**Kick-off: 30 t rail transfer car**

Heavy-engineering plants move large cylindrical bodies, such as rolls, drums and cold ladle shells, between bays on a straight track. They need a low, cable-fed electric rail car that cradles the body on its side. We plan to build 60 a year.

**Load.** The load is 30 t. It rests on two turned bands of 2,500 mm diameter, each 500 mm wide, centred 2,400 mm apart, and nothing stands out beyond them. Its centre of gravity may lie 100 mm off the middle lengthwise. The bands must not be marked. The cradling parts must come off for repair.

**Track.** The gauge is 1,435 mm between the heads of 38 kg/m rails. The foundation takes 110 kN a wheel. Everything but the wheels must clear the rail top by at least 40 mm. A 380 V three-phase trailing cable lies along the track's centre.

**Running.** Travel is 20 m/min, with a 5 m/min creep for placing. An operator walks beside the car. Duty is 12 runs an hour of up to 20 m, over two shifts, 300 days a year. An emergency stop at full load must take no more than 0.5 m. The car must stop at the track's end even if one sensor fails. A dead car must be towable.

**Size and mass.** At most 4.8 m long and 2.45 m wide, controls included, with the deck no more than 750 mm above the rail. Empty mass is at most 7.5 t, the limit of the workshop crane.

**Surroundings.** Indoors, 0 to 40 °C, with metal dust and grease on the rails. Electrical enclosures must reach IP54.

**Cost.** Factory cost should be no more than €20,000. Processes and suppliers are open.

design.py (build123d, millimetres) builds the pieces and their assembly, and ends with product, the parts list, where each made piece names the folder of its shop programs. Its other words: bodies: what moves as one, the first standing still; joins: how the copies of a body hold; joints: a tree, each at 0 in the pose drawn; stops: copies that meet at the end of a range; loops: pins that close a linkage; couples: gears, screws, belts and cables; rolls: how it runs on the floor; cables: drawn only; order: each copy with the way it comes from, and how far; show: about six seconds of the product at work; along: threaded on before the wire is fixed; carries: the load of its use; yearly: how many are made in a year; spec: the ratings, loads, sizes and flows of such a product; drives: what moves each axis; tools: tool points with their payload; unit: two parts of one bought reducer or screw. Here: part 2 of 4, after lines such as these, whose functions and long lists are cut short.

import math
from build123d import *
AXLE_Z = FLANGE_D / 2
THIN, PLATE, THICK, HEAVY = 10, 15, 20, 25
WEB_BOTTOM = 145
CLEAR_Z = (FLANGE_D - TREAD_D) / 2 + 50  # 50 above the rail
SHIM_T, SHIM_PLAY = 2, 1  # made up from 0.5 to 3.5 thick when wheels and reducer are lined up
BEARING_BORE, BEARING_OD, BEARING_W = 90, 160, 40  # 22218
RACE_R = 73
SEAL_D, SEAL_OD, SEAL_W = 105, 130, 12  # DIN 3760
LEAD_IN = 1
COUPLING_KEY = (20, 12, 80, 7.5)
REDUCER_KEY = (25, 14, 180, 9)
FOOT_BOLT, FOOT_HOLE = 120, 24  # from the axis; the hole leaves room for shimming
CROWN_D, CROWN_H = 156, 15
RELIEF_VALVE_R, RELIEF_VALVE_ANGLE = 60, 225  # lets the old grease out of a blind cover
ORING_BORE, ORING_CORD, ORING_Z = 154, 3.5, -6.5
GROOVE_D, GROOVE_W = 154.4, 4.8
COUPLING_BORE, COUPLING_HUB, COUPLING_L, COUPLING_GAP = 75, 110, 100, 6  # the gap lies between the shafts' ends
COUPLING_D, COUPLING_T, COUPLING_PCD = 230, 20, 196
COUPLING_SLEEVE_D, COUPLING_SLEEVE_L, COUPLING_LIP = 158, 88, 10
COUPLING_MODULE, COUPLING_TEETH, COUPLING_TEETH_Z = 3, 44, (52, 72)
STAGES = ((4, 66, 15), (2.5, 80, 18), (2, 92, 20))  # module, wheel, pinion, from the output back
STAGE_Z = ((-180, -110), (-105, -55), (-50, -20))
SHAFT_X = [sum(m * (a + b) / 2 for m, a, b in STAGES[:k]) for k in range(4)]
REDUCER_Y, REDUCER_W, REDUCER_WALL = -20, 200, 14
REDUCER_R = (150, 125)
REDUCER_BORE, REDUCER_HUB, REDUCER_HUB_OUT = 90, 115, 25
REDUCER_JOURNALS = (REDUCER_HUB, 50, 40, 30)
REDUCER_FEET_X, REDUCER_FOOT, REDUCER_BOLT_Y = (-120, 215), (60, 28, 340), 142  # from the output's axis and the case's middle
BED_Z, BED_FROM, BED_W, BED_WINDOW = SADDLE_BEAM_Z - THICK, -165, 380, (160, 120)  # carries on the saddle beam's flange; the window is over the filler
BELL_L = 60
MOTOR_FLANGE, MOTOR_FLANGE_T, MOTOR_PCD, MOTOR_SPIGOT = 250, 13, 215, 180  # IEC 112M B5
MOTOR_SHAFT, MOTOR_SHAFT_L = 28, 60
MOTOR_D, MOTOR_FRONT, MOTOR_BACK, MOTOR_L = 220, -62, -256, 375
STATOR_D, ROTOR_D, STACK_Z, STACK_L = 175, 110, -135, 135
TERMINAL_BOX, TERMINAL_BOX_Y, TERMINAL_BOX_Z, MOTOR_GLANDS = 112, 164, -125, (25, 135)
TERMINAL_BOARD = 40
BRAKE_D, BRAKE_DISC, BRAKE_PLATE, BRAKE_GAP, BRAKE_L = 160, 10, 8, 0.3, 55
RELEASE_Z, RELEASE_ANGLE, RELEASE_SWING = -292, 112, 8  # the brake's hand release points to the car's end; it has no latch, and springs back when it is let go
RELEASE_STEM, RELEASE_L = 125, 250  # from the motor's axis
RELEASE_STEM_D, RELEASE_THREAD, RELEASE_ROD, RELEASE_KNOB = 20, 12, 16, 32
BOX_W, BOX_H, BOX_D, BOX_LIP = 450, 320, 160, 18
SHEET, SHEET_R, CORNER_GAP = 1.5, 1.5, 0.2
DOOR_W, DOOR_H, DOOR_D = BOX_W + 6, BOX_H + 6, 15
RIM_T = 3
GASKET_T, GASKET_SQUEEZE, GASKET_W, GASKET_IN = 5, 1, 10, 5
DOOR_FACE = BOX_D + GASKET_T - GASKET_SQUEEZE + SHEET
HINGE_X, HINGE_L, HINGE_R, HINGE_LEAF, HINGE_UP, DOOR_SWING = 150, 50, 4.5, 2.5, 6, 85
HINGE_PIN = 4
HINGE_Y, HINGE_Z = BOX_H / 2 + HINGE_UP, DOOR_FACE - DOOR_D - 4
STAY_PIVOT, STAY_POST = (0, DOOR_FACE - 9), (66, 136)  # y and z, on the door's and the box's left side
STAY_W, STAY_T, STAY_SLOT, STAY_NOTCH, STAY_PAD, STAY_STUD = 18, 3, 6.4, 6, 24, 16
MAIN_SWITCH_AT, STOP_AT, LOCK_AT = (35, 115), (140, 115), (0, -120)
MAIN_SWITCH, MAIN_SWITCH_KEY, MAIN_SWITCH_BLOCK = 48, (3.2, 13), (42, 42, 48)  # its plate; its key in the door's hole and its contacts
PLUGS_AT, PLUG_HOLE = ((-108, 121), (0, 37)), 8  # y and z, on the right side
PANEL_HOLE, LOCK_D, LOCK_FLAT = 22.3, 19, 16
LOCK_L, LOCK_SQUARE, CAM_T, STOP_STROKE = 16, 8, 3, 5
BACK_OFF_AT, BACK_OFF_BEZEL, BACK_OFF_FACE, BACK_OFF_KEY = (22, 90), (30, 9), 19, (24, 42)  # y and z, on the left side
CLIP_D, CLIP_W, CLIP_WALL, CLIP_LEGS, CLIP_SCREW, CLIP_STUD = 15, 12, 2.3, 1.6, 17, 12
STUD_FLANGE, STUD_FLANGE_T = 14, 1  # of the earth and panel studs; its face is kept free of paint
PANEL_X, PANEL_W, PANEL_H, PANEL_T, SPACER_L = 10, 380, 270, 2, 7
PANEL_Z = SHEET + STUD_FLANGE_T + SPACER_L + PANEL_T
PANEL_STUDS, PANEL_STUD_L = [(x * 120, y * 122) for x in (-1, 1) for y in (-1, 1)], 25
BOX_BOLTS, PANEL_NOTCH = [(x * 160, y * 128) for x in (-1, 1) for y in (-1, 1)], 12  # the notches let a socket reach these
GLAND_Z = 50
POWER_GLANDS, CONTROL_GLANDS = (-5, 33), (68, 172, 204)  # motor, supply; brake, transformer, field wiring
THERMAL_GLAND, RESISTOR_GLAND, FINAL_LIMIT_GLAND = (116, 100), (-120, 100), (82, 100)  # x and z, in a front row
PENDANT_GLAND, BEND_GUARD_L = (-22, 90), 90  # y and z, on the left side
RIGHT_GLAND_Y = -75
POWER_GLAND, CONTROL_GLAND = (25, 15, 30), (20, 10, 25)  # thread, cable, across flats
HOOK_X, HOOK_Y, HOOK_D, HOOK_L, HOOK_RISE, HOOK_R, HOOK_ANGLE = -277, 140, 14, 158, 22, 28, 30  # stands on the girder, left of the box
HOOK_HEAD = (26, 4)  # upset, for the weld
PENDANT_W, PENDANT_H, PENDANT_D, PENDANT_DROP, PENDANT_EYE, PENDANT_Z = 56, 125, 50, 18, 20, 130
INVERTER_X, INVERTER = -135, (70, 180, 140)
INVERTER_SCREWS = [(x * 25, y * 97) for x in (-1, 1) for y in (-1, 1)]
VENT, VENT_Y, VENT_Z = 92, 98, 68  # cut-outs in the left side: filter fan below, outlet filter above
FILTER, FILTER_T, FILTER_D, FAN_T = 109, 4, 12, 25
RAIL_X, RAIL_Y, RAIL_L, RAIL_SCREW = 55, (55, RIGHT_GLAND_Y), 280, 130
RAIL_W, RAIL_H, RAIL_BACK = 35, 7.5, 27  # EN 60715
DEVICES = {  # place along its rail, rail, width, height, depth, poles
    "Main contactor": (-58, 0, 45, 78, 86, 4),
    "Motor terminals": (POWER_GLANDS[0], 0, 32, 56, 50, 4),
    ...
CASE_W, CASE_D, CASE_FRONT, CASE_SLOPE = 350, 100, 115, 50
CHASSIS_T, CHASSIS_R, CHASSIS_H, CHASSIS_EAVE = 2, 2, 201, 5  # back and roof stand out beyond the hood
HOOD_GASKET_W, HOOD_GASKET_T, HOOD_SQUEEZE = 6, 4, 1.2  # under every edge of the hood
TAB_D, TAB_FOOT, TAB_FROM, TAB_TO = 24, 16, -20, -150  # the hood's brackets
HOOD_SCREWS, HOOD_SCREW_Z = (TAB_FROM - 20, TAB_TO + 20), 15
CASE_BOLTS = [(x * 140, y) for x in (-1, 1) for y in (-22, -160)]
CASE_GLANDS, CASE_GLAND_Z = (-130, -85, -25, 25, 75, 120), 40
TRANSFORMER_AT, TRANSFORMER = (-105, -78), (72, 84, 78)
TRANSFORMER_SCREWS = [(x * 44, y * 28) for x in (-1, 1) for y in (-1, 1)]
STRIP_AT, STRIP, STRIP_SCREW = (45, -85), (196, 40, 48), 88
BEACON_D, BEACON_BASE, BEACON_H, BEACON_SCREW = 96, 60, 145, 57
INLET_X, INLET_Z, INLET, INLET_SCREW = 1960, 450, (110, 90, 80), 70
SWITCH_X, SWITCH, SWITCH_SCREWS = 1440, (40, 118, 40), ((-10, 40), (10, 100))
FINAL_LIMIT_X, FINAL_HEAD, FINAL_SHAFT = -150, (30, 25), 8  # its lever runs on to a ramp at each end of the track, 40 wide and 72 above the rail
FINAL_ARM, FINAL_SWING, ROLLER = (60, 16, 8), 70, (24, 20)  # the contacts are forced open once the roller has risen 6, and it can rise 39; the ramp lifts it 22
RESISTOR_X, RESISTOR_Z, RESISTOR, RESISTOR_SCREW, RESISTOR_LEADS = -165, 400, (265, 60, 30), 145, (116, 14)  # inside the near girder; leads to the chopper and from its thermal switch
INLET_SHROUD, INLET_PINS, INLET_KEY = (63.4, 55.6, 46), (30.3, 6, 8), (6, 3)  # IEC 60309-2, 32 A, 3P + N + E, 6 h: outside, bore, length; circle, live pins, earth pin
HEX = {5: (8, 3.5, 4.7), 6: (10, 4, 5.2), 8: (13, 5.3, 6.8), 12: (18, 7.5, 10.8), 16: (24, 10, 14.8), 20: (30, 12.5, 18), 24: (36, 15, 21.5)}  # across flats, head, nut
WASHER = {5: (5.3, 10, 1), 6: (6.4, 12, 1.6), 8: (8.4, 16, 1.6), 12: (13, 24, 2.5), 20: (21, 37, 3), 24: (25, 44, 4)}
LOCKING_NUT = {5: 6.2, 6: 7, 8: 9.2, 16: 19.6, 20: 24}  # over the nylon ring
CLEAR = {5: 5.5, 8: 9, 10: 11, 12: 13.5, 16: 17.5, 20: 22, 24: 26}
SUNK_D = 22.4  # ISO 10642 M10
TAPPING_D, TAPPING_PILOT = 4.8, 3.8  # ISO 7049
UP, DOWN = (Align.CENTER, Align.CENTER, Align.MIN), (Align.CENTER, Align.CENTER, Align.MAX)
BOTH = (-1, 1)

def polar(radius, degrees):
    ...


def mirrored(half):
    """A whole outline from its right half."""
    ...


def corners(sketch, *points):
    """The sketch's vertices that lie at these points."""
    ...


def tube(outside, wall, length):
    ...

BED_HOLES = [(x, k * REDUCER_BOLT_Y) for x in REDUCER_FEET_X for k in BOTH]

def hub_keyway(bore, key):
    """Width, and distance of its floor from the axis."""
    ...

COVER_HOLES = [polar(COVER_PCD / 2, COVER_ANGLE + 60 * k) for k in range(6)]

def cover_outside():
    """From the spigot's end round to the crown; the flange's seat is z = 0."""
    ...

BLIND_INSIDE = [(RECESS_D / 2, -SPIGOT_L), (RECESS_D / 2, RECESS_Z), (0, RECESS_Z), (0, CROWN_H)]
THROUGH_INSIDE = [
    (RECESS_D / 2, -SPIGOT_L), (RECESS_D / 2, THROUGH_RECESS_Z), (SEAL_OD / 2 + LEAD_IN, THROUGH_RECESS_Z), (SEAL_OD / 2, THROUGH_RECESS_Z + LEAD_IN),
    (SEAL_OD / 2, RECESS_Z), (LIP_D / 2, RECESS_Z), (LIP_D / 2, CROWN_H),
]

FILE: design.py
def cover(inside):
    with BuildPart() as part:
        with BuildSketch(Plane.XZ):
            Polygon(*cover_outside(), *reversed(inside), align=None)
            with Locations((GROOVE_D / 2, ORING_Z)):
                Rectangle(ORING_CORD, GROOVE_W, align=(Align.MIN, Align.CENTER), mode=Mode.SUBTRACT)
        revolve(axis=Axis.Z)
        with Locations(*COVER_HOLES):
            Hole(CLEAR[8] / 2)
    return part.part


RELIEF_VALVE_AT = (*polar(RELIEF_VALVE_R, RELIEF_VALVE_ANGLE), CROWN_H)


def make_blind_cover():
    with BuildPart() as part:
        add(cover(BLIND_INSIDE))
        with Locations(RELIEF_VALVE_AT):
            Hole(10 / 2)
    return part.part


def make_through_cover():
    return cover(THROUGH_INSIDE)


# ======================================================================== bought: bearings, seals, keys, couplings
def make_bearing_outer_ring():
    with BuildPart() as race:
        Cylinder(BEARING_OD / 2, BEARING_W)
        chamfer(race.edges().filter_by(GeomType.CIRCLE), 2)
        Sphere(RACE_R, mode=Mode.SUBTRACT)
    return race.part


def make_bearing_inner_ring():
    """With its two rows of barrel rollers, drawn as the room they sweep."""
    with BuildPart() as race:
        with BuildSketch(Plane.XZ) as half:
            with Locations(*[(BEARING_BORE / 2 + 5, k * 9.5) for k in BOTH]):
                Rectangle(RACE_R, 16, align=(Align.MIN, Align.CENTER))
            Circle(RACE_R - 0.04, mode=Mode.INTERSECT)
            with Locations((BEARING_BORE / 2, 0)):
                Rectangle(8, BEARING_W, align=(Align.MIN, Align.CENTER))
            chamfer(half.vertices().group_by(Axis.X)[0], 2)
        revolve(axis=Axis.Z)
    return race.part


def make_shaft_seal():
    """Its air side is on z = 0."""
    r, h, w = SEAL_D / 2, (SEAL_OD - SEAL_D) / 2, SEAL_W
    case = [(0.93, 0), (1, 0.1), (1, 0.9), (0.93, 1), (0.76, 1), (0.72, 0.95), (0.72, 0.28)]
    lip = [(0.3, 0.28), (0.25, 0.42), (0.3, 0.56), (0.3, 0.76), (0.36, 0.8), (0.36, 0.88), (0.3, 0.95), (0.23, 0.95), (0, 0.72), (0.205, 0.28), (0.22, 0)]
    with BuildPart() as seal:
        with BuildSketch(Plane.XZ):
            Polygon(*[(r + a * h, b * w) for a, b in case], *[(r + a * w, b * w) for a, b in lip], align=None)
            with Locations((r + 0.34 * w, 0.66 * w)):
                Circle(0.07 * w)  # garter spring
        revolve(axis=Axis.Z)
    return seal.part


def make_o_ring():
    with BuildPart() as seal:
        Torus((ORING_BORE + ORING_CORD) / 2, ORING_CORD / 2)
    return seal.part


def make_key(size):
    width, height, length, _ = size
    with BuildPart() as key:
        with BuildSketch():
            SlotOverall(length, width)
        extrude(amount=height)
        chamfer(key.edges().group_by(Axis.Z)[0] + key.edges().group_by(Axis.Z)[-1], 0.7)
    return key.part


def make_grease_nipple():
    with BuildPart() as nipple:
        Cylinder(10 / 2, 5.5, align=DOWN)
        with BuildSketch():
            RegularPolygon(11 / 2, 6, major_radius=False)
        extrude(amount=3)
        with BuildSketch(Plane.XZ):
            Polygon((0, 3), (3, 3), (2.45, 4.4), (2.45, 5.8), (3.25, 6.8), (3.25, 7.9), (1.6, 10.5), (0, 10.5), align=None)
        revolve(axis=Axis.Z)
        Hole(1.25, 5.5)
    return nipple.part


def make_relief_valve():
    with BuildPart() as valve:
        Cylinder(10 / 2, 6, align=DOWN)
        with BuildSketch():
            RegularPolygon(11 / 2, 6, major_radius=False)
        extrude(amount=6)
        with Locations((0, 0, 6)):
            Cylinder(9 / 2, 3, align=UP)  # sprung cap
        Cylinder(2, 12, mode=Mode.SUBTRACT)
    return valve.part


COUPLING_HOLES = [polar(COUPLING_PCD / 2, 30 + 60 * k) for k in range(6)]
COUPLING_PITCH_R = COUPLING_MODULE * COUPLING_TEETH / 2


def make_coupling_hub():
    """The flanges meet at z = 0; its crowned teeth, which rock and slide in the sleeve's, are drawn as their pitch cylinder."""
    width, floor = hub_keyway(COUPLING_BORE, COUPLING_KEY)
    with BuildPart() as hub:
        with Locations((0, 0, COUPLING_L)):
            Cylinder(COUPLING_HUB / 2, COUPLING_L - COUPLING_GAP / 2, align=DOWN)
        Hole(COUPLING_BORE / 2)
        chamfer(hub.edges().filter_by(GeomType.CIRCLE), LEAD_IN)
        with BuildSketch(Plane.XY.offset(COUPLING_TEETH_Z[0])):
            Circle(COUPLING_PITCH_R)
            Circle(COUPLING_HUB / 2, mode=Mode.SUBTRACT)
        extrude(amount=COUPLING_TEETH_Z[1] - COUPLING_TEETH_Z[0])
        Box(2 * floor, width, COUPLING_L, align=UP, mode=Mode.SUBTRACT)  # both keyways
        with GridLocations(0, (COUPLING_BORE + COUPLING_HUB) / 2, 1, 2):
            Hole(8 / 2, 20)  # M8, for a puller
    return hub.part


def make_coupling_sleeve():
    with BuildPart() as sleeve:
        Cylinder(COUPLING_D / 2, COUPLING_T, align=UP)
        Cylinder(COUPLING_SLEEVE_D / 2, COUPLING_SLEEVE_L, align=UP)
        chamfer(sleeve.edges().group_by(Axis.Z)[0] + sleeve.edges().group_by(Axis.Z)[-1], LEAD_IN)
        Hole(COUPLING_PITCH_R, COUPLING_SLEEVE_L - COUPLING_LIP)
        Hole(COUPLING_HUB / 2 + 0.5)  # its seal keeps the grease in
        with Locations(*COUPLING_HOLES):
            Hole(CLEAR[16] / 2)
    return sleeve.part


# ======================================================================== bought: reducer; its output is at the origin, the motor toward +z
def reducer_outline(inset):
    big, small = REDUCER_R[0] - inset, REDUCER_R[1] - inset
    touch = math.degrees(math.acos((big - small) / SHAFT_X[3]))
    with BuildSketch() as face:
        Circle(big)
        with Locations((SHAFT_X[3], 0)):
            Circle(small)
        Polygon(polar(big, -touch), *[Vector(SHAFT_X[3], 0) + Vector(polar(small, a)) for a in (-touch, touch)], polar(big, touch), align=None)
    return face.sketch


MOTOR_HOLES = [polar(MOTOR_PCD / 2, 45 + 90 * k) for k in range(4)]
BELL_T = 20
SOLE = BED_Z - SHIM_T - AXLE_Z  # of the feet, above the output's axis


def make_reducer_case():
    with BuildPart() as case:
        extrude(reducer_outline(0), -REDUCER_W)
        fillet(case.edges().group_by(Axis.Z)[0] + case.edges().group_by(Axis.Z)[-1], 8)
        with Locations((SHAFT_X[3] / 2 - 12, 0, -REDUCER_W / 2)):
            Box(SHAFT_X[3] + sum(REDUCER_R) + 30, 24, REDUCER_W + 16)  # joint of the two halves
        for x, d, out in zip(SHAFT_X, (190, 110, 100, 88), (20, 14, 14, 14)):
            with Locations((x, 0, -REDUCER_W / 2)):
                Cylinder(d / 2, REDUCER_W + 2 * out)  # bearing bosses with their caps
        with Locations(*[(x, SOLE, -REDUCER_W / 2) for x in REDUCER_FEET_X]):
            Box(*REDUCER_FOOT, align=(Align.CENTER, Align.MAX, Align.CENTER))  # feet
            Box(REDUCER_FOOT[0], SOLE, REDUCER_W - 20, align=(Align.CENTER, Align.MAX, Align.CENTER))
        with Locations((SHAFT_X[3], 0)):
            Cylinder(MOTOR_SPIGOT / 2 + 5, BELL_L, align=UP)
            with Locations((0, 0, BELL_L)):
                Cylinder(MOTOR_FLANGE / 2, BELL_T, align=DOWN)
                Cylinder(MOTOR_SPIGOT / 2 + 0.02, BELL_L - 20, align=DOWN, mode=Mode.SUBTRACT)
        with Locations(Location((0, REDUCER_R[0] - 2, -REDUCER_W / 2), (-90, 0, 0))):
            Cylinder(14, 22, align=UP)  # filler with breather
        with Locations(*[Plane((*polar(REDUCER_R[0] - 2, a), -REDUCER_W / 2), (0, 0, 1), (*polar(1, a), 0)) for a in (195, 240)]):
            Cylinder(12, 12, align=UP)  # level plug, drain
        extrude(reducer_outline(REDUCER_WALL).moved(Pos(0, 0, -REDUCER_WALL)), 2 * REDUCER_WALL - REDUCER_W, mode=Mode.SUBTRACT)  # oil bath
        Hole(REDUCER_HUB / 2 + 0.05)
        for x, d in zip(SHAFT_X[1:], REDUCER_JOURNALS[1:]):
            with Locations((x, 0, -REDUCER_W / 2)):
                Cylinder(d / 2 + 0.05, REDUCER_W + 11, mode=Mode.SUBTRACT)
        with Locations((SHAFT_X[3], 0, -REDUCER_WALL)):
            Cylinder(45 / 2 + 0.05, BELL_L, align=UP, mode=Mode.SUBTRACT)
        with Locations(*[(SHAFT_X[3] + x, y, BELL_L) for x, y in MOTOR_HOLES]):
            Hole(12 / 2, BELL_T)
        with Locations(*[Location((x, SOLE, y - REDUCER_W / 2), (-90, 0, 0)) for x, y in BED_HOLES]):
            Hole(FOOT_HOLE / 2, REDUCER_FOOT[1])
    return case.part


def make_reducer_shaft(k):
    """0 is the hollow output, 3 the input; wheels and pinions are drawn as their pitch cylinders."""
    with BuildPart() as shaft:
        with Locations((0, 0, -REDUCER_W / 2)):
            Cylinder(REDUCER_JOURNALS[k] / 2, REDUCER_W + (10 if k else 2 * REDUCER_HUB_OUT))
        for stage, column in ((k, 1), (k - 1, 2)):
            if 0 <= stage < len(STAGES):
                with Locations((0, 0, STAGE_Z[stage][0])):
                    Cylinder(STAGES[stage][0] * STAGES[stage][column] / 2 - 0.1, STAGE_Z[stage][1] - STAGE_Z[stage][0], align=UP)
        if k == 0:
            width, floor = hub_keyway(REDUCER_BORE, REDUCER_KEY)
            Hole(REDUCER_BORE / 2)
            Box(width, floor, 4 * REDUCER_W, align=(Align.CENTER, Align.MIN, Align.CENTER), mode=Mode.SUBTRACT)
        if k == 3:
            with Locations((0, 0, BELL_L - 6)):
                Cylinder(45 / 2, BELL_L + 6, align=DOWN)
                Cylinder(MOTOR_SHAFT / 2 + 0.01, MOTOR_SHAFT_L - 6, align=DOWN, mode=Mode.SUBTRACT)
                Box(MOTOR_SHAFT / 2 + 3.3, 8, MOTOR_SHAFT_L - 6, align=(Align.MAX, Align.CENTER, Align.MAX), mode=Mode.SUBTRACT)
    return shaft.part


# ======================================================================== bought: brake motor; flange on z = 0, shaft toward +z, terminal box toward +y
MOTOR_BEARINGS = (-12, MOTOR_BACK + 10)  # 6206


def make_motor_housing():
    with BuildPart() as housing:
        with BuildSketch(Plane.XY.offset(MOTOR_FRONT)):
            Circle(MOTOR_D * 0.44)
            with PolarLocations(MOTOR_D * 0.45, 36):
                Rectangle(MOTOR_D * 0.1, 4)
        extrude(amount=MOTOR_BACK - MOTOR_FRONT)
        Cylinder(MOTOR_SPIGOT / 2, -MOTOR_FRONT, align=DOWN)
        Cylinder(MOTOR_FLANGE / 2, MOTOR_FLANGE_T, align=DOWN)
        Cylinder(MOTOR_SPIGOT / 2, 4, align=UP)
        with Locations(*MOTOR_HOLES):
            Hole(15 / 2, MOTOR_FLANGE_T)
        with Locations((0, TERMINAL_BOX_Y, TERMINAL_BOX_Z)):
            Box(TERMINAL_BOX, TERMINAL_BOX_Y - MOTOR_D * 0.35, TERMINAL_BOX, align=(Align.CENTER, Align.MAX, Align.CENTER))
            Box(TERMINAL_BOX + 4, 8, TERMINAL_BOX + 4)  # its lid
            with Locations((0, -4, 0)):
                Box(TERMINAL_BOX - 8, 45, TERMINAL_BOX - 8, align=(Align.CENTER, Align.MAX, Align.CENTER), mode=Mode.SUBTRACT)
        with Locations((0, MOTOR_GLANDS[1] + 10, TERMINAL_BOX_Z)):
            Box(80, 35, TERMINAL_BOARD, align=(Align.CENTER, Align.MAX, Align.CENTER))  # terminal board
        for k, gland in zip(BOTH, (POWER_GLAND, CONTROL_GLAND)):
            with Locations((k * MOTOR_GLANDS[0], MOTOR_GLANDS[1], TERMINAL_BOX_Z - TERMINAL_BOX / 2)):
                Cylinder(gland[2] / 2, 25, align=DOWN)  # glands for motor and brake
                Cylinder(gland[1] / 2 + 0.1, 52, mode=Mode.SUBTRACT)
        with Locations((0, 0, -22)):
            Cylinder(STATOR_D / 2, -MOTOR_BACK - 42, align=DOWN, mode=Mode.SUBTRACT)
        with Locations(*[(0, 0, z) for z in MOTOR_BEARINGS]):
            Cylinder(62 / 2, 16, mode=Mode.SUBTRACT)
        Hole(32 / 2)
    return housing.part


def make_motor_stator():
    with BuildPart() as stator:
        with Locations((0, 0, STACK_Z)):
            Cylinder(STATOR_D / 2 - 8, STACK_L + 56)  # winding heads
            fillet(stator.edges().filter_by(GeomType.CIRCLE), 10)
            Cylinder(STATOR_D / 2, STACK_L)
        Hole(ROTOR_D / 2 + 0.4)
    return stator.part


def make_motor_bearing():
    return tube(62, 15.97, 16)


def make_motor_rotor():
    with BuildPart() as rotor:
        Cylinder(MOTOR_SHAFT / 2, MOTOR_SHAFT_L, align=UP)
        chamfer(rotor.edges().group_by(Axis.Z)[-1], LEAD_IN)
        with Locations((0, MOTOR_SHAFT / 2 + 3, MOTOR_SHAFT_L / 2 + 2)):
            Box(8, 7, MOTOR_SHAFT_L - 12, align=(Align.CENTER, Align.MAX, Align.CENTER))  # key
        Cylinder(30 / 2, MOTOR_L - 20, align=DOWN)
        with Locations((0, 0, STACK_Z)):
            Cylinder(ROTOR_D / 2, STACK_L)
            Cylinder(ROTOR_D / 2 - 4, STACK_L + 24)  # end rings of the cage
        with Locations((0, 0, 36 - MOTOR_L)):
            Cylinder(24, 32)
            with PolarLocations(55, 7):
                Box(70, 3, 32)  # fan
    return rotor.part


BRAKE_SLEEVES = [(*polar(BRAKE_D / 2 - 8, 90 + 120 * k), MOTOR_BACK) for k in range(3)]
RELEASE_AT = Location((0, 0, RELEASE_Z), (0, 0, RELEASE_ANGLE))
RELEASE_PIVOTS = [Location((0, k * BRAKE_D / 2, 0), (90, 0, 0)) for k in BOTH]


def make_brake_disc():
    with BuildPart() as disc:
        with Locations((0, 0, MOTOR_BACK)):
            Cylinder(BRAKE_D / 2 - 16, BRAKE_DISC, align=DOWN)
            Cylinder(44 / 2, 25, align=DOWN)
            Hole(30 / 2)
    return disc.part


def make_brake_plate():
    with BuildPart() as plate:
        with Locations((0, 0, MOTOR_BACK - BRAKE_DISC)):
            Cylinder(BRAKE_D / 2, BRAKE_PLATE, align=DOWN)
            Hole(46 / 2)
        with Locations(*BRAKE_SLEEVES):
            Hole(11.1 / 2)
    return plate.part


def make_brake_magnet():
    front = BRAKE_DISC + BRAKE_PLATE + BRAKE_GAP
    with BuildPart() as magnet:
        with Locations((0, 0, MOTOR_BACK - front)):
            Cylinder(BRAKE_D / 2, BRAKE_L - front, align=DOWN)
            Hole(46 / 2)
        with Locations(*BRAKE_SLEEVES):
            Cylinder(11 / 2, front, align=DOWN)
        with Locations(*[RELEASE_AT * p for p in RELEASE_PIVOTS]):
            Hole(8.1 / 2, 6)
    return magnet.part


def make_brake_release():
    """A yoke that rocks about y on the magnet, and draws the pressure plate off the disc against the brake's springs; its stem points to +x."""
    with BuildPart() as yoke:
        with BuildSketch():
            Circle(BRAKE_D / 2 + 8)
            Circle(BRAKE_D / 2 + 3, mode=Mode.SUBTRACT)
            with Locations((-8, 0)):
                Rectangle(BRAKE_D, 2 * BRAKE_D, align=(Align.MIN, Align.CENTER), mode=Mode.INTERSECT)
        extrude(amount=6, both=True)
        with Locations(*RELEASE_PIVOTS):
            Cylinder(8 / 2, 10)
        with Locations(Location((RELEASE_STEM, 0, 0), (0, 90, 0))):
            Cylinder(RELEASE_STEM_D / 2, RELEASE_STEM - BRAKE_D / 2 - 4, align=DOWN)
            Hole(RELEASE_THREAD / 2, 20)
    return yoke.part


def make_release_lever():
    reach = RELEASE_L - RELEASE_STEM - RELEASE_KNOB / 2
    with BuildPart() as lever:
        Cylinder(RELEASE_THREAD / 2, 15, align=DOWN)
        Cylinder(RELEASE_ROD / 2, reach, align=UP)
        with Locations((0, 0, reach)):
            Sphere(RELEASE_KNOB / 2)
    return lever.part


def make_motor_cowl():
    with BuildPart() as cowl:
        with Locations((0, 0, -MOTOR_L)):
            Cylinder(MOTOR_D / 2, MOTOR_L + MOTOR_BACK, align=UP)
        fillet(cowl.edges().group_by(Axis.Z)[0], 11)
        with Locations((0, 0, 3 - MOTOR_L)):
            Cylinder(MOTOR_D * 0.47, MOTOR_L, align=UP, mode=Mode.SUBTRACT)
        with BuildSketch(Plane.XY.offset(-MOTOR_L)):
            for r in range(80, 20, -13):
                Circle(r + 4)
                Circle(r - 4, mode=Mode.SUBTRACT)
            with PolarLocations(0, 3):
                Rectangle(MOTOR_D, 9, mode=Mode.SUBTRACT)
        extrude(amount=4, mode=Mode.SUBTRACT)  # air grille
        with Locations(RELEASE_AT * Pos(MOTOR_D / 2, 0, RELEASE_STEM_D / 2 + 2)):
            Box(30, RELEASE_STEM_D + 2, 40, align=DOWN, mode=Mode.SUBTRACT)  # for the hand release
    return cowl.part


# ======================================================================== control box
def fold(x, z, inside, thickness, quarter):
    """Section of a right-angle bend about (x, z), in the quarter that these two signs give."""
    with BuildSketch() as section:
        with Locations((x, z)):
            Circle(inside + thickness)
            Circle(inside, mode=Mode.SUBTRACT)
            Rectangle(2 * (inside + thickness), 2 * (inside + thickness), align=tuple(Align.MIN if k > 0 else Align.MAX for k in quarter), mode=Mode.INTERSECT)
    return section.sketch


BEND = SHEET_R + SHEET


def tray_walls(width, height):
    """For each wall: its turn, and the half sizes across it, along its root and along itself."""
    return [(90 * k, a / 2, b / 2 - BEND, b / 2 - SHEET - CORNER_GAP) for k, (a, b) in enumerate([(width, height), (height, width)] * 2)]


def tray(width, height, depth):
    """Folded from one blank; its corners are welded shut and dressed, but drawn open"""
    with BuildPart() as part:
        Box(width - 2 * BEND, height - 2 * BEND, SHEET, align=UP)
        for turn, across, root, wall in tray_walls(width, height):
            extrude(Rot(0, 0, turn) * Plane.XZ.location * fold(across - BEND, BEND, SHEET_R, SHEET, (1, -1)), root, both=True)
            with Locations(Rot(0, 0, turn) * Pos(across, 0, BEND)):
                Box(SHEET, 2 * wall, depth - BEND, align=(Align.MAX, Align.CENTER, Align.MIN))
    return part.part


def on_top(x, y, z):
    return Location((x, y, z), (-90, 0, 0))


def on_side(k, y, z):
    return Location((k * BOX_W / 2, y, z), (0, k * 90, 0))


BOX_POWER_GLANDS = [on_top(x, BOX_H / 2, GLAND_Z) for x in POWER_GLANDS]
BOX_CONTROL_GLANDS = [
    *[on_top(x, BOX_H / 2, GLAND_Z) for x in CONTROL_GLANDS], on_side(1, RIGHT_GLAND_Y, GLAND_Z), *[on_top(x, BOX_H / 2, z) for x, z in (THERMAL_GLAND, RESISTOR_GLAND, FINAL_LIMIT_GLAND)],
]
GLAND_PLAY = 0.2
PENDANT_ENTRY, BACK_OFF = on_side(-1, *PENDANT_GLAND), on_side(-1, *BACK_OFF_AT)
VENTS = [on_side(-1, k * VENT_Y, VENT_Z) for k in BOTH]
PLUGS = [on_side(1, y, z) for y, z in PLUGS_AT]


def keyed_hole():
    """For a 22 mm fitting whose key points to +y."""
    with BuildSketch() as hole:
        Circle(PANEL_HOLE / 2)
        Rectangle(*MAIN_SWITCH_KEY, align=(Align.CENTER, Align.MIN))
    return hole.sketch


def make_control_box():
    with BuildPart() as box:
        add(tray(BOX_W, BOX_H, BOX_D - RIM_T))
        with Locations(*BOX_BOLTS):
            Hole(CLEAR[8] / 2, SHEET)
        for places, d in ((BOX_POWER_GLANDS, POWER_GLAND[0] + GLAND_PLAY), ([*BOX_CONTROL_GLANDS, PENDANT_ENTRY], CONTROL_GLAND[0] + GLAND_PLAY), (PLUGS, PLUG_HOLE)):
            with Locations(*places):
                Hole(d / 2, SHEET)
        with Locations(*VENTS):
            Box(VENT, VENT, SHEET, align=DOWN, mode=Mode.SUBTRACT)
        extrude(BACK_OFF * keyed_hole(), -SHEET, mode=Mode.SUBTRACT)
    return box.part


def make_box_rim():
    """Welded on the box's walls; the door's gasket seals on it."""
    with BuildPart() as rim:
        with BuildSketch():
            RectangleRounded(BOX_W, BOX_H, SHEET)
            RectangleRounded(BOX_W - 2 * BOX_LIP, BOX_H - 2 * BOX_LIP, 3, mode=Mode.SUBTRACT)
        extrude(amount=RIM_T)
    return rim.part


def door_holes():
    """Seen from inside."""
    with BuildSketch() as holes:
        with Locations((-LOCK_AT[0], LOCK_AT[1])):
            Circle(LOCK_D / 2 + 0.1)
            Rectangle(LOCK_FLAT + 0.2, 2 * LOCK_D, mode=Mode.INTERSECT)
        with Locations((-STOP_AT[0], STOP_AT[1])):
            Circle(PANEL_HOLE / 2)
        with Locations((-MAIN_SWITCH_AT[0], MAIN_SWITCH_AT[1])):
            add(keyed_hole())
    return holes.sketch


def make_door():
    with BuildPart() as door:
        add(tray(DOOR_W, DOOR_H, DOOR_D))
        extrude(door_holes(), SHEET, mode=Mode.SUBTRACT)
    return door.part


def make_door_gasket():
    """Bought by the metre: a hollow strip, which takes 75 N all round to squeeze. It is drawn solid"""
    with BuildPart() as gasket:
        with BuildSketch():
            RectangleRounded(BOX_W - 2 * GASKET_IN, BOX_H - 2 * GASKET_IN, 6)
            RectangleRounded(BOX_W - 2 * (GASKET_IN + GASKET_W), BOX_H - 2 * (GASKET_IN + GASKET_W), 3, mode=Mode.SUBTRACT)
        extrude(amount=GASKET_T)
    return gasket.part


def stay_span(degrees):
    """From the stay's pivot on the door to its post on the box, as (y, z), with the door so far open."""
    hinge = Vector(HINGE_Y, HINGE_Z)
    return Vector(STAY_POST) - hinge - (Vector(STAY_PIVOT) - hinge).rotate(Axis.Z, -degrees)


def make_door_stay():
    """Its pivot is the origin; the far end of its slot stops the door, and a notch there is pressed down over the post to lock it open."""
    near, far = stay_span(0).length - 5, stay_span(DOOR_SWING).length - (STAY_SLOT - 6) / 2
    with BuildPart() as stay:
        with BuildSketch():
            for start, width, mode in ((0, STAY_W, Mode.ADD), (near, STAY_SLOT, Mode.SUBTRACT)):
                with Locations(((start + far) / 2, 0)):
                    SlotCenterToCenter(far - start, width, mode=mode)
                with Locations((far, -STAY_NOTCH / 2)):
                    SlotCenterToCenter(STAY_NOTCH, width, rotation=90, mode=mode)
            Circle(STAY_SLOT / 2, mode=Mode.SUBTRACT)
        extrude(amount=STAY_T)
    return stay.part


def make_stay_pad():
    """Spreads the post's load into the box's wall, and brings it level with the door's edge."""
    with BuildPart() as pad:
        Cylinder(STAY_PAD / 2, (DOOR_W - BOX_W) / 2, align=UP)
    return pad.part


PANEL_SCREWS = [*[(INVERTER_X + x, y) for x, y in INVERTER_SCREWS], *[(RAIL_X + k * RAIL_SCREW, y) for y in RAIL_Y for k in BOTH]]


def make_mounting_plate():
    with BuildPart() as plate:
        with BuildSketch():
            with Locations((PANEL_X, 0)):
                Rectangle(PANEL_W, PANEL_H)
            with Locations(*[(x + math.copysign(3 * PANEL_NOTCH, x), y + math.copysign(PANEL_NOTCH, y)) for x, y in BOX_BOLTS]):
                RectangleRounded(8 * PANEL_NOTCH, 4 * PANEL_NOTCH, 5, mode=Mode.SUBTRACT)
        extrude(amount=PANEL_T)
        with Locations(*PANEL_STUDS):
            Hole(CLEAR[8] / 2)
        with Locations(*PANEL_SCREWS):
            Hole(TAPPING_PILOT / 2)
    return plate.part


def make_pendant_hook():
    """Stands out along +x and turns up toward +y."""
    with BuildPart() as hook:
        with BuildLine() as path:
            FilletPolyline((0, 0), (HOOK_L, 0), Vector(HOOK_L, 0) + Vector(polar(HOOK_RISE, HOOK_ANGLE)), radius=HOOK_R)
        with BuildSketch(Plane.YZ):
            Circle(HOOK_D / 2)
        sweep(path=path.line)
        with BuildSketch(Plane.YZ):
            Circle(HOOK_HEAD[0] / 2)
        extrude(amount=HOOK_HEAD[1])
    return hook.part


# ======================================================================== transformer case
CHASSIS_BEND = CHASSIS_R + CHASSIS_T
CHASSIS_W, CHASSIS_D = CASE_W + 2 * CHASSIS_EAVE, CASE_D + CHASSIS_EAVE
CASE_GLAND_PLACES = [on_top(x, 0, CASE_GLAND_Z) for x in CASE_GLANDS]
CASE_SCREWS = [*[(TRANSFORMER_AT[0] + x, TRANSFORMER_AT[1] + y) for x, y in TRANSFORMER_SCREWS], *[(STRIP_AT[0] + k * STRIP_SCREW, STRIP_AT[1]) for k in BOTH]]
HOOD_SCREW_PLACES = [Location((k * CASE_W / 2, y, HOOD_SCREW_Z), (0, k * 90, 0)) for k in BOTH for y in HOOD_SCREWS]


def make_transformer_chassis():
    with BuildPart() as chassis:
        with Locations((0, -CHASSIS_BEND)):
            Box(CHASSIS_W, CHASSIS_H - CHASSIS_BEND, CHASSIS_T, align=(Align.CENTER, Align.MAX, Align.MIN))
        extrude(Plane.YZ * fold(-CHASSIS_BEND, CHASSIS_BEND, CHASSIS_R, CHASSIS_T, (1, -1)), CHASSIS_W / 2, both=True)
        with Locations((0, 0, CHASSIS_BEND)):
            Box(CHASSIS_W, CHASSIS_T, CHASSIS_D - CHASSIS_BEND, align=(Align.CENTER, Align.MAX, Align.MIN))  # roof
        for places, d in ((CASE_BOLTS, CLEAR[8]), (CASE_SCREWS, TAPPING_PILOT), (CASE_GLAND_PLACES, CONTROL_GLAND[0] + GLAND_PLAY)):
            with Locations(*places):
                Hole(d / 2, CHASSIS_T)
    return chassis.part


TAB_MID, TAB_L, TAB_H = (TAB_FROM + TAB_TO) / 2, TAB_FROM - TAB_TO, TAB_D - CHASSIS_T
TAB_HOLES = [y - TAB_MID for y in HOOD_SCREWS]


def make_hood_bracket():
    """Spot-welded to the chassis; its upright's outer face is x = 0, and its foot points to -x."""
    with BuildPart() as bracket:
        with Locations((-CHASSIS_BEND, 0)):
            Box(TAB_FOOT - CHASSIS_BEND, TAB_L, CHASSIS_T, align=(Align.MAX, Align.CENTER, Align.MIN))
        extrude(Plane.XZ * fold(-CHASSIS_BEND, CHASSIS_BEND, CHASSIS_R, CHASSIS_T, (1, -1)), TAB_L / 2, both=True)
        with Locations((0, 0, CHASSIS_BEND)):
            Box(CHASSIS_T, TAB_L, TAB_H - CHASSIS_BEND, align=(Align.MAX, Align.CENTER, Align.MIN))
        with Locations(*[Location((0, y, HOOD_SCREW_Z - CHASSIS_T), (0, 90, 0)) for y in TAB_HOLES]):
            Hole(TAPPING_PILOT / 2, CHASSIS_T)
    return bracket.part


HOOD_BACK = CHASSIS_T + HOOD_GASKET_T - HOOD_SQUEEZE
HOOD_TOP = -HOOD_BACK
HOOD_FLOOR = (CASE_D - BEND + SHEET_R * math.cos(math.radians(CASE_SLOPE)) - HOOD_BACK) / math.sin(math.radians(CASE_SLOPE))  # length of the sloping floor


def make_hood_gasket():
    """Bought by the metre, and stuck round the chassis's back and roof."""
    width, low, front, w, t = CHASSIS_W - 2, CHASSIS_H - 3, CHASSIS_D - 3, HOOD_GASKET_W, CHASSIS_T + HOOD_GASKET_T
    with BuildPart() as gasket:
        with BuildSketch(Plane.YZ) as side:
            Polygon((-low, CHASSIS_T), (-CHASSIS_T, CHASSIS_T), (-CHASSIS_T, front), (-t, front), (-t, t), (-low, t), align=None)
            fillet(corners(side, (-CHASSIS_T, CHASSIS_T)), CHASSIS_R)
        extrude(amount=width / 2, both=True)
        Box(width - 2 * w, low - w, front - w, align=(Align.CENTER, Align.MAX, Align.MIN), mode=Mode.SUBTRACT)
    return gasket.part

def hood_side():
    """A side wall beyond its bend, as (y, z)."""
    knee = -CASE_FRONT - BEND * math.tan(math.radians(CASE_SLOPE / 2))
    drop = 1 / math.tan(math.radians(CASE_SLOPE))
    return [(HOOD_TOP, CASE_D - BEND), (knee - BEND * drop, CASE_D - BEND), (knee - (CASE_D - HOOD_BACK) * drop, HOOD_BACK), (HOOD_TOP, HOOD_BACK)]


def make_transformer_hood():
    """Folded from one blank; the seams of its floor are welded shut and dressed, but drawn open"""
    flat = CASE_W / 2 - BEND
    knee = Location((0, -CASE_FRONT, CASE_D - BEND), (CASE_SLOPE, 0, 0))
    with BuildPart() as hood:
        with Locations((0, HOOD_TOP, CASE_D)):
            Box(2 * flat, CASE_FRONT + HOOD_TOP, SHEET, align=(Align.CENTER, Align.MAX, Align.MAX))
        revolve(hood.faces().sort_by(Axis.Y)[0], Axis(knee.position, (1, 0, 0)), CASE_SLOPE)
        with Locations(knee * Pos(0, 0, SHEET_R)):
            Box(CASE_W - 2 * (SHEET + CORNER_GAP), HOOD_FLOOR, SHEET, align=(Align.CENTER, Align.MAX, Align.MIN))
        for k in BOTH:
            extrude(Plane.XZ.offset(-HOOD_TOP) * fold(k * flat, CASE_D - BEND, SHEET_R, SHEET, (k, 1)), CASE_FRONT + HOOD_TOP)
            with BuildSketch(Plane.YZ.offset(k * CASE_W / 2)):
                Polygon(*hood_side(), align=None)
            extrude(amount=-k * SHEET)
        with Locations(*HOOD_SCREW_PLACES):
            Hole(CLEAR[5] / 2, SHEET)
    return hood.part


# ======================================================================== bought: electrics and cabinet fittings
def make_gland(size):
    thread, cable, flats = size
    with BuildPart() as gland:
        Cylinder(thread / 2, 9, align=DOWN)
        with BuildSketch():
            RegularPolygon(flats / 2, 6, major_radius=False)
        extrude(amount=6)
        Cylinder(flats / 2 - 1, 27, align=UP)
        fillet(gland.edges().group_by(Axis.Z)[-1], 4)
        Hole(cable / 2 + 0.1)
    return gland.part


def make_pendant_gland():
    """Its cap runs out in a spiral bend guard, which is drawn as a ribbed sleeve"""
    _, cable, _ = CONTROL_GLAND
    with BuildPart() as gland:
        add(make_gland(CONTROL_GLAND))
        Cone(cable, cable / 2 + 1.5, BEND_GUARD_L, align=UP)
        with Locations(*[(0, 0, z) for z in range(BEND_GUARD_L - 6, 30, -6)]):
            Cylinder(cable, 2.5, align=UP, mode=Mode.SUBTRACT)
        Cylinder(cable / 2 + 1, BEND_GUARD_L, align=UP)
        Hole(cable / 2 + 0.1)
    return gland.part


def make_loom_clip():
    """Its screw is at the origin; the leads run along y, on the side toward -x."""
    with BuildPart() as clip:
        with BuildSketch(Plane.XZ):
            with Locations((-CLIP_SCREW, 0)):
                Rectangle(CLIP_SCREW + CLIP_W / 2, CLIP_LEGS, align=Align.MIN)
                with Locations((0, CLIP_D / 2 + CLIP_WALL)):
                    Circle(CLIP_D / 2 + CLIP_WALL)
                    Circle(CLIP_D / 2, mode=Mode.SUBTRACT)
        extrude(amount=CLIP_W / 2, both=True)
        fillet(clip.edges().filter_by(Axis.Z).group_by(Axis.X)[-1], 0.4 * CLIP_W)
        Hole(WASHER[5][0] / 2)
    return clip.part


def make_locknut(thread, flats, height):
    with BuildPart() as nut:
        with BuildSketch():
            RegularPolygon(flats / 2, 6, major_radius=False)
            Circle(thread / 2, mode=Mode.SUBTRACT)
        extrude(amount=-height)
    return nut.part


def make_hinge_leaf():
    """The pin is along z; the door lies toward +x, the box's top below."""
    with BuildPart() as leaf:
        with Locations((0, -HINGE_UP)):
            Box(22, HINGE_LEAF, HINGE_L, align=(Align.MAX, Align.MIN, Align.CENTER))
        Cylinder(HINGE_R, HINGE_L)
        Box(2 * HINGE_R + 1, 2 * HINGE_UP, HINGE_L / 2 + 0.6, mode=Mode.SUBTRACT)
        Hole(HINGE_PIN / 2)
    return leaf.part


def make_hinge_strap():
    with BuildPart() as strap:
        with BuildSketch():
            Circle(HINGE_R)
            with Locations((0, (DOOR_H - BOX_H) / 2 - HINGE_UP)):
                Rectangle(15, HINGE_LEAF, align=Align.MIN)
            Circle(HINGE_PIN / 2 + 0.1, mode=Mode.SUBTRACT)
        extrude(amount=HINGE_L / 4, both=True)
    return strap.part


def make_hinge_pin():
    with BuildPart() as pin:
        Cylinder(HINGE_PIN / 2, HINGE_L, align=UP)
        chamfer(pin.edges().filter_by(GeomType.CIRCLE), 0.4)
        Hole(HINGE_PIN / 2 - 0.8)
        Box(0.5, HINGE_PIN, HINGE_L, align=(Align.CENTER, Align.MIN, Align.MIN), mode=Mode.SUBTRACT)
    return pin.part


def make_filter():
    """Its frame seals on z = 0; the louvres shed water toward -y. The mat behind them is left out"""
    body, window = VENT - 0.4, VENT - 8
    with BuildPart() as frame:
        with BuildSketch():
            RectangleRounded(FILTER, FILTER, 5)
        extrude(amount=FILTER_T)
        Box(body, body, FILTER_D, align=DOWN)
        with BuildSketch(Plane.XZ):
            Polygon(*mirrored([(VENT / 2 + 0.6, -SHEET), (body / 2, -SHEET - 6)]), align=None)
        extrude(amount=10, both=True)  # catches
        Box(window, window, 2 * FILTER_D, mode=Mode.SUBTRACT)
        with Locations(*[Location((0, (k - 3.5) * window / 8, -2), (45, 0, 0)) for k in range(8)]):
            Box(window + 2, 1.2, 15)  # louvres
    return frame.part


def make_fan():
    """The same filter, with the fan behind it."""
    back = -FILTER_D - FAN_T
    with BuildPart() as fan:
        add(make_filter())
        with BuildSketch(Plane.XY.offset(back)):
            RectangleRounded(VENT - 2, VENT - 2, 5)
            Circle(VENT / 2 - 3, mode=Mode.SUBTRACT)
            Circle(20)
        extrude(amount=FAN_T)
        with Locations((0, 0, back)):
            with PolarLocations(0, 2, 45, 180):
                Box(VENT, 4, 3, align=UP)  # struts
        with BuildSketch(Plane.XY.offset(back)):
            for r in (36, 28):
                Circle(r + 1)
                Circle(r - 1, mode=Mode.SUBTRACT)
        extrude(amount=2)  # finger guard
        with Locations(*[Rot(0, 0, 72 * k) * Location((29, 0, back + 15), (35, 0, 0)) for k in range(5)]):
            Box(24, 22, 1.5)  # blades
    return fan.part


def make_blind_grommet():
    with BuildPart() as grommet:
        Cylinder(PLUG_HOLE / 2 + 2, SHEET, align=UP)
        fillet(grommet.edges().group_by(Axis.Z)[-1], 1)
        Cylinder(PLUG_HOLE / 2, SHEET, align=DOWN)
        with Locations((0, 0, -SHEET)):
            Cone(PLUG_HOLE / 2 - 0.5, PLUG_HOLE / 2 + 0.6, 3, align=DOWN)
    return grommet.part


def make_lock_barrel():
    with BuildPart() as barrel:
        Cylinder(LOCK_D / 2, LOCK_L - 0.1, align=DOWN)
        Box(LOCK_FLAT, LOCK_D, 2 * LOCK_L, mode=Mode.INTERSECT)
        Cylinder(26 / 2, 4, align=UP)
        chamfer(barrel.edges().group_by(Axis.Z)[-1], 1)
        Hole(13.1 / 2)
    return barrel.part


def make_lock_plug():
    with BuildPart() as plug:
        with Locations((0, 0, -LOCK_L)):
            Cylinder(13 / 2, LOCK_L + 4.1, align=UP)
            Box(LOCK_SQUARE, LOCK_SQUARE, CAM_T - 0.2, align=DOWN)
            Hole(5 / 2, 9)
        with Locations((0, 0, 4.1)):
            Cylinder(18 / 2, 5, align=UP)
            Box(34, 5, 18, align=UP)  # wing handle
    return plug.part


def make_lock_cam():
    """Cranked, to lie behind the box's rim."""
    grip, back = BOX_D - RIM_T - DOOR_FACE, -LOCK_L - CAM_T
    with BuildPart() as cam:
        with BuildSketch(Plane.YZ):
            Polygon((8, -LOCK_L), (-16, -LOCK_L), (-16, grip), (-30, grip), (-30, grip - CAM_T), (-16 - CAM_T, grip - CAM_T), (-16 - CAM_T, back), (8, back), align=None)
        extrude(amount=8, both=True)
        with BuildSketch(Plane.XZ.offset(16)):
            for k in BOTH:
                Polygon(*[(k * 2, grip), (k * 8, grip - GASKET_SQUEEZE - 0.5), (k * 8, grip)][::k], align=None)
        extrude(amount=14, mode=Mode.SUBTRACT)  # ramps that draw the door in
        Box(LOCK_SQUARE + 0.1, LOCK_SQUARE + 0.1, 4 * LOCK_L, mode=Mode.SUBTRACT)
    return cam.part


def fitting_bush():
    """Behind the door: an M22 thread, and a barbed neck for the contact block."""
    with BuildPart() as bush:
        Cylinder(22 / 2, 13, align=DOWN)
        with Locations((0, 0, -13)):
            Cylinder(17 / 2, 3, align=DOWN)
            with Locations((0, 0, -3)):
                Cone(15 / 2, 18 / 2, 3, align=DOWN)
    return bush.part


def contact_block(width, height, depth):
    """Snaps over the bush's neck."""
    with BuildPart() as block:
        with Locations((0, 0, -13)):
            Box(width, height, depth, align=DOWN)
            Cylinder(17.1 / 2, 3, align=DOWN, mode=Mode.SUBTRACT)
        with Locations((0, 0, -15.9)):
            Cylinder(18.4 / 2, 3.1, align=DOWN, mode=Mode.SUBTRACT)
    return block.part


def fitting_key():
    """Lies in the notch of a keyed hole."""
    with BuildPart() as key:
        Box(MAIN_SWITCH_KEY[0] - 0.2, MAIN_SWITCH_KEY[1] - 0.2, SHEET - 0.1, align=(Align.CENTER, Align.MIN, Align.MAX))
    return key.part


def make_main_switch_body():
    with BuildPart() as body:
        with BuildSketch():
            RectangleRounded(MAIN_SWITCH, MAIN_SWITCH, 4)
        extrude(amount=6)
        add([fitting_bush(), fitting_key()])
        with Locations((0, 0, 6)):
            Hole(10.1 / 2, 12)
    return body.part


def make_main_switch_handle():
    """Drawn on."""
    with BuildPart() as handle:
        with Locations((0, 0, 6.1)):
            Cylinder(10 / 2, 12, align=DOWN)
            Cylinder(40 / 2, 6, align=UP)
            Box(12, 42, 22, align=UP)
        fillet(handle.edges().group_by(Axis.Z)[-1], 4)
        with Locations(Location((0, -10, 19), (0, 90, 0))):
            Hole(8 / 2, 12)  # for a padlock
    return handle.part


def make_main_switch_contacts():
    return contact_block(*MAIN_SWITCH_BLOCK)


def make_stop_body():
    with BuildPart() as body:
        Cylinder(29.5 / 2, 11, align=UP)
        fillet(body.edges().group_by(Axis.Z)[-1], 1.2)
        add(fitting_bush())
        with Locations((0, 0, 11)):
            Cylinder(18.2 / 2, STOP_STROKE + 1, align=DOWN, mode=Mode.SUBTRACT)
    return body.part


def make_stop_head():
    with BuildPart() as head:
        with Locations((0, 0, 32)):
            Cylinder(40 / 2, 15, align=DOWN)
            fillet(head.edges().group_by(Axis.Z)[-1], 9.5)
            Cylinder(18 / 2, 22, align=DOWN)
    return head.part


def make_stop_contacts():
    with BuildPart() as contacts:
        add(contact_block(29.5, 29.5, 8))
        with Locations((0, 0, -21)):
            with GridLocations(10, 0, 2, 1):
                Box(9.7, 38, 26, align=DOWN)
    return contacts.part


def make_back_off_body():
    with BuildPart() as body:
        Cylinder(BACK_OFF_BEZEL[0] / 2, BACK_OFF_BEZEL[1], align=UP)
        chamfer(body.edges().group_by(Axis.Z)[-1], 1.5)
        add([fitting_bush(), fitting_key()])
        with Locations((0, 0, 2)):
            Cylinder(BACK_OFF_FACE / 2 + 0.05, BACK_OFF_BEZEL[1], align=UP, mode=Mode.SUBTRACT)
    return body.part


def make_back_off_key():
    """With the lock's plug."""
    bow, tall = BACK_OFF_KEY
    with BuildPart() as key:
        with Locations((0, 0, 2)):
            Cylinder(BACK_OFF_FACE / 2, BACK_OFF_BEZEL[1] - 1, align=UP)
            Box(2, 8, tall / 2 + 2, align=UP)
        with BuildSketch(Plane.YZ):
            with Locations((0, tall - 10)):
                RectangleRounded(bow, 20, 7)
            with Locations((0, tall - 5)):
                Circle(2.5, mode=Mode.SUBTRACT)  # for a key ring
        extrude(amount=1, both=True)
    return key.part


def make_back_off_contacts():
    with BuildPart() as contacts:
        add(contact_block(30, 34, 8))
        with Locations((0, 0, -21)):
            with GridLocations(10, 0, 3, 1):
                Box(9.7, 40, 24, align=DOWN)
    return contacts.part


def make_pendant():
    """Hangs by the eye at the origin, its buttons toward +z: forward, back, reset, stop."""
    with BuildPart() as pendant:
        with Locations((0, -PENDANT_DROP)):
            Box(PENDANT_W, PENDANT_H, PENDANT_D, align=(Align.CENTER, Align.MAX, Align.CENTER))
        fillet(pendant.edges(), 8)
        with BuildSketch():
            with Locations((0, -PENDANT_DROP / 2)):
                SlotCenterToCenter(PENDANT_DROP, PENDANT_EYE + 10, rotation=90)
            Circle(PENDANT_EYE / 2, mode=Mode.SUBTRACT)
        extrude(amount=2, both=True)
        with Locations((0, -PENDANT_DROP - PENDANT_H / 2, PENDANT_D / 2)):
            with GridLocations(0, 28, 1, 4):
                Cylinder(11, 5, align=UP)
        with Locations(Location((0, -PENDANT_DROP - PENDANT_H, 0), (90, 0, 0))):
            Cone(11, 7, 30, align=UP)  # cable sleeve
    return pendant.part


def make_din_rail():
    with BuildPart() as rail:
        with BuildSketch(Plane.YZ):
            Polygon(*mirrored([(RAIL_BACK / 2, 0), (RAIL_BACK / 2, RAIL_H - 1), (RAIL_W / 2, RAIL_H - 1), (RAIL_W / 2, RAIL_H), (RAIL_BACK / 2 - 1, RAIL_H), (RAIL_BACK / 2 - 1, 1)]), align=None)
        extrude(amount=RAIL_L / 2, both=True)
        with GridLocations(2 * RAIL_SCREW, 0, 2, 1):
            Hole(CLEAR[5] / 2)
    return rail.part


TERMINAL_Z = GLAND_Z - PANEL_Z  # where wires enter a device, above the mounting plate


def make_device(name):
    """Switchgear on the rail: a clip foot, two rows of terminals and a raised front."""
    _, _, width, height, depth, poles = DEVICES[name]
    shoulder = TERMINAL_Z + 8
    with BuildPart() as device:
        with BuildSketch(Plane.YZ):
            with Locations((0, RAIL_H - 3)):
                Rectangle(height, shoulder - RAIL_H + 3, align=(Align.CENTER, Align.MIN))
                Rectangle(height / 2, depth - RAIL_H + 3, align=(Align.CENTER, Align.MIN))
            with Locations((0, RAIL_H)):
                Rectangle(RAIL_W, 1, align=(Align.CENTER, Align.MAX), mode=Mode.SUBTRACT)
                Rectangle(RAIL_W - 1.4, RAIL_H, align=(Align.CENTER, Align.MAX), mode=Mode.SUBTRACT)
        extrude(amount=width / 2, both=True)
        with Locations((0, 0, shoulder)):
            with GridLocations(width / poles, height * 0.75, poles, 2):
                Hole(min(3, width / poles / 3), 3)  # terminal screws
    return device.part


def make_inverter():
    width, height, depth = INVERTER
    with BuildPart() as inverter:
        Box(width, height, depth, align=UP)
        chamfer(inverter.edges().group_by(Axis.Z)[-1], 4)
        with Locations((0, 0, 3)):
            with GridLocations(8, 0, 8, 1):
                Box(5, height, 25, align=UP, mode=Mode.SUBTRACT)  # cooling fins
        Box(width, 2 * INVERTER_SCREWS[-1][1] + 14, 2, align=UP)
        with Locations((0, height / 4, depth)):
            Box(width - 20, 50, 2, align=UP)  # keypad
        with Locations(*INVERTER_SCREWS):
            Hole(CLEAR[5] / 2)
    return inverter.part


def make_transformer():
    width, height, depth = TRANSFORMER
    with BuildPart() as transformer:
        Box(width - 20, height - 16, depth, align=UP)
        fillet(transformer.edges().filter_by(Axis.Y).group_by(Axis.Z)[-1], 10)  # coil
        with Locations((0, 0, depth / 2)):
            Box(width, height, depth / 2)  # core
        Box(2 * TRANSFORMER_SCREWS[-1][0] + 14, height - 12, 2, align=UP)
        with Locations(*TRANSFORMER_SCREWS):
            Hole(CLEAR[5] / 2, 2)
    return transformer.part


def make_field_terminals():
    length, height, depth = STRIP
    with BuildPart() as strip:
        Box(length, height, 2, align=UP)
        Box(length - 36, height, depth, align=UP)
        with Locations((0, 0, depth)):
            with GridLocations(10, height / 2, 16, 2):
                Hole(2.5, 3)
        with GridLocations(2 * STRIP_SCREW, 0, 2, 1):
            Hole(CLEAR[5] / 2, 2)
    return strip.part


BEACON_GLAND = Rot(0, 0, -35) * Location((0, 0, BEACON_BASE / 2), (0, -90, 0))


def make_beacon_base():
    with BuildPart() as base:
        Cylinder(BEACON_D / 2, BEACON_BASE, align=UP)
        with BuildSketch():
            SlotCenterToCenter(2 * BEACON_SCREW, 20)
        extrude(amount=2)
        with Locations(BEACON_GLAND):
            Cylinder(11, BEACON_D / 2 + 15, align=UP)  # cable gland
        with GridLocations(2 * BEACON_SCREW, 0, 2, 1):
            Hole(CLEAR[5] / 2)
    return base.part


def make_beacon_dome():
    with BuildPart() as dome:
        with Locations((0, 0, BEACON_BASE)):
            Cone(BEACON_D / 2, BEACON_D / 2 - 4, BEACON_H - BEACON_BASE, align=UP)
            fillet(dome.edges().group_by(Axis.Z)[-1], 22)
            Cylinder(BEACON_D / 2 - 10, BEACON_H - BEACON_BASE - 12, align=UP, mode=Mode.SUBTRACT)
    return dome.part


def make_supply_inlet():
    (outside, bore, length), (circle, live, earth) = INLET_SHROUD, INLET_PINS
    with BuildPart() as inlet:
        Box(*INLET, align=UP)
        fillet(inlet.edges().filter_by(Axis.Z), 8)
        with BuildSketch():
            SlotCenterToCenter(2 * INLET_SCREW, 26)
        extrude(amount=12)
        with Locations((0, 0, INLET[2])):
            Cylinder(100 / 2, 24, align=UP)
            Cylinder(86 / 2, 24, align=UP, mode=Mode.SUBTRACT)  # bayonet ring
            Cylinder(outside / 2, length, align=UP)
            Box(INLET_KEY[0], outside / 2 + INLET_KEY[1], length, align=(Align.CENTER, Align.MAX, Align.MIN))  # key, beside the earth pin
            Cylinder(bore / 2, length, align=UP, mode=Mode.SUBTRACT)
            for k in range(5):
                with Locations(polar(circle / 2, 270 + 72 * k)):
                    Cylinder((live if k else earth) / 2, length - 1, align=UP)
        with Locations(on_top(0, INLET[1] / 2, INLET[2] / 2)):
            Cylinder(15, 20, align=UP)  # cable gland
        with GridLocations(2 * INLET_SCREW, 0, 2, 1):
            Hole(CLEAR[8] / 2)
    return inlet.part


def make_limit_switch():
    """Its sensing face is y = 0."""
    with BuildPart() as switch:
        Box(*SWITCH, align=(Align.CENTER, Align.MIN, Align.MIN))
        chamfer(switch.edges().filter_by(Axis.Y), 2)
        with Locations(on_top(0, SWITCH[1], SWITCH[2] / 2)):
            Cylinder(11, 20, align=UP)
        with Locations(*[(x, y, SWITCH[2]) for x, y in SWITCH_SCREWS]):
            CounterBoreHole(CLEAR[5] / 2, 5.5, 5)
    return switch.part


FINAL_LIMIT_Z = WEB_BOTTOM - THICK
FINAL_PIVOT = Pos(0, CLEAR_Z + ROLLER[0] / 2 + FINAL_ARM[0] - FINAL_LIMIT_Z, SWITCH[2] + FINAL_HEAD[1])


def make_final_limit_switch():
    with BuildPart() as switch:
        add(make_limit_switch())
        with Locations(FINAL_PIVOT):
            Cylinder(FINAL_HEAD[0] / 2, FINAL_HEAD[1], align=DOWN)
            Hole(FINAL_SHAFT / 2 + 0.05, FINAL_HEAD[1])
    return switch.part


def make_final_limit_lever():
    """With its shaft and roller; it hangs toward -y, and the head's spring brings it back there from either side."""
    length, width, thickness = FINAL_ARM
    with BuildPart() as lever:
        Cylinder(FINAL_SHAFT / 2, FINAL_HEAD[1], align=DOWN)
        with BuildSketch(Plane.XY.offset(0.1)):
            with Locations((0, -length / 2)):
                SlotCenterToCenter(length, width, rotation=90)
        extrude(amount=thickness)
        Cylinder(FINAL_SHAFT / 2, thickness + 1, align=UP)
        with Locations((0, -length, thickness)):
            Cylinder(FINAL_SHAFT / 2, ROLLER[1] + 4, align=UP)
            with Locations((0, 0, 2)):
                Cylinder(ROLLER[0] / 2, ROLLER[1], align=UP)
    return lever.part


def make_braking_resistor():
    length, height, depth = RESISTOR
    with BuildPart() as resistor:
        Box(*RESISTOR, align=UP)
        with Locations((0, 0, depth)):
            with GridLocations(0, 8, 1, 7):
                Box(length, 4, 3, align=DOWN, mode=Mode.SUBTRACT)  # cooling ribs
        with BuildSketch():
            RectangleRounded(2 * RESISTOR_SCREW + 20, height - 20, 5)
        extrude(amount=2)
        with Locations(*[on_top(x, height / 2, depth / 2) for x in RESISTOR_LEADS]):
            Cylinder(11, 20, align=UP)  # cable glands
        with GridLocations(2 * RESISTOR_SCREW, 0, 2, 1):
            Hole(CLEAR[8] / 2)
    return resistor.part


def make_weld_stud(d, length, flange):
    with BuildPart() as stud:
        Cylinder(flange / 2, STUD_FLANGE_T, align=UP)
        Cylinder(d / 2, length, align=UP)
    return stud.part


def make_ring_terminal(d):
    with BuildPart() as tag:
        Cylinder(d, 1, align=UP)
        Box(18, 5, 1, align=(Align.MIN, Align.CENTER, Align.MIN))
        with Locations((12, 0, 0)):
            Box(10, 5, 5, align=(Align.MIN, Align.CENTER, Align.MIN))
        Hole(d / 2 + 0.2)
    return tag.part


# ======================================================================== bought: fasteners
def hexagon(flats, height):
    with BuildPart() as block:
        Cylinder(flats * 0.578, height, align=UP)
        chamfer(block.edges().filter_by(GeomType.CIRCLE), flats * 0.07)
        with BuildSketch():
            RegularPolygon(flats / 2, 6, major_radius=False)
        extrude(amount=height, mode=Mode.INTERSECT)
    return block.part


def make_bolt(d, length):
    with BuildPart() as bolt:
        Cylinder(d / 2, length, align=DOWN)
        chamfer(bolt.edges().group_by(Axis.Z)[0], 0.6)
        add(hexagon(*HEX[d][:2]))
    return bolt.part


def make_nut(d):
    with BuildPart() as nut:
        add(hexagon(HEX[d][0], HEX[d][2]))
        Hole(d / 2)
    return nut.part


def make_locking_nut(d):
    flats, _, height = HEX[d]
    with BuildPart() as nut:
        add(hexagon(flats, height))
        with Locations((0, 0, height)):
            Cone(flats * 0.47, flats * 0.4, LOCKING_NUT[d] - height, align=UP)
        Hole(d / 2)
    return nut.part


def make_washer(bore, outside, thickness):
    with BuildPart() as washer:
        Cylinder(outside / 2, thickness, align=UP)
        Hole(bore / 2)
    return washer.part


def make_pan_screw(length):
    with BuildPart() as screw:
        Cylinder(9.5 / 2, 3.7, align=UP)
        fillet(screw.edges().group_by(Axis.Z)[-1], 2)
        Cylinder(5 / 2, length, align=DOWN)
        with Locations((0, 0, 3.7)):
            with PolarLocations(0, 2, angular_range=180):
                Box(4.8, 1, 4, mode=Mode.SUBTRACT)
    return screw.part


def make_tapping_screw(length):
    with BuildPart() as screw:
        with BuildSketch(Plane.XZ):
            Polygon((0, -length), (0.5, -length), (TAPPING_D / 2, 3.84 - length), (TAPPING_D / 2, 0), (4.55, 0), (4.55, 2.3), (3.05, 3.98), (0, 3.98), align=None)
        revolve(axis=Axis.Z)
        with Locations((0, 0, 3.98)):
            with PolarLocations(0, 2, angular_range=180):
                Box(4.6, 1, 4, mode=Mode.SUBTRACT)
    return screw.part


def socket(flats):
    with BuildSketch() as recess:
        RegularPolygon(flats / 2, 6, major_radius=False)
    return recess.sketch


def make_hatch_screw():
    with BuildPart() as screw:
        Cone(10 / 2, SUNK_D / 2, (SUNK_D - 10) / 2, align=DOWN)
        Cylinder(10 / 2, 25, align=DOWN)
        extrude(socket(6), -3.6, mode=Mode.SUBTRACT)
    return screw.part


def make_set_screw():
    with BuildPart() as screw:
        Cylinder(12 / 2, 16, align=DOWN)
        chamfer(screw.edges().group_by(Axis.Z)[0], 0.6)
        extrude(socket(6), -6, mode=Mode.SUBTRACT)
    return screw.part
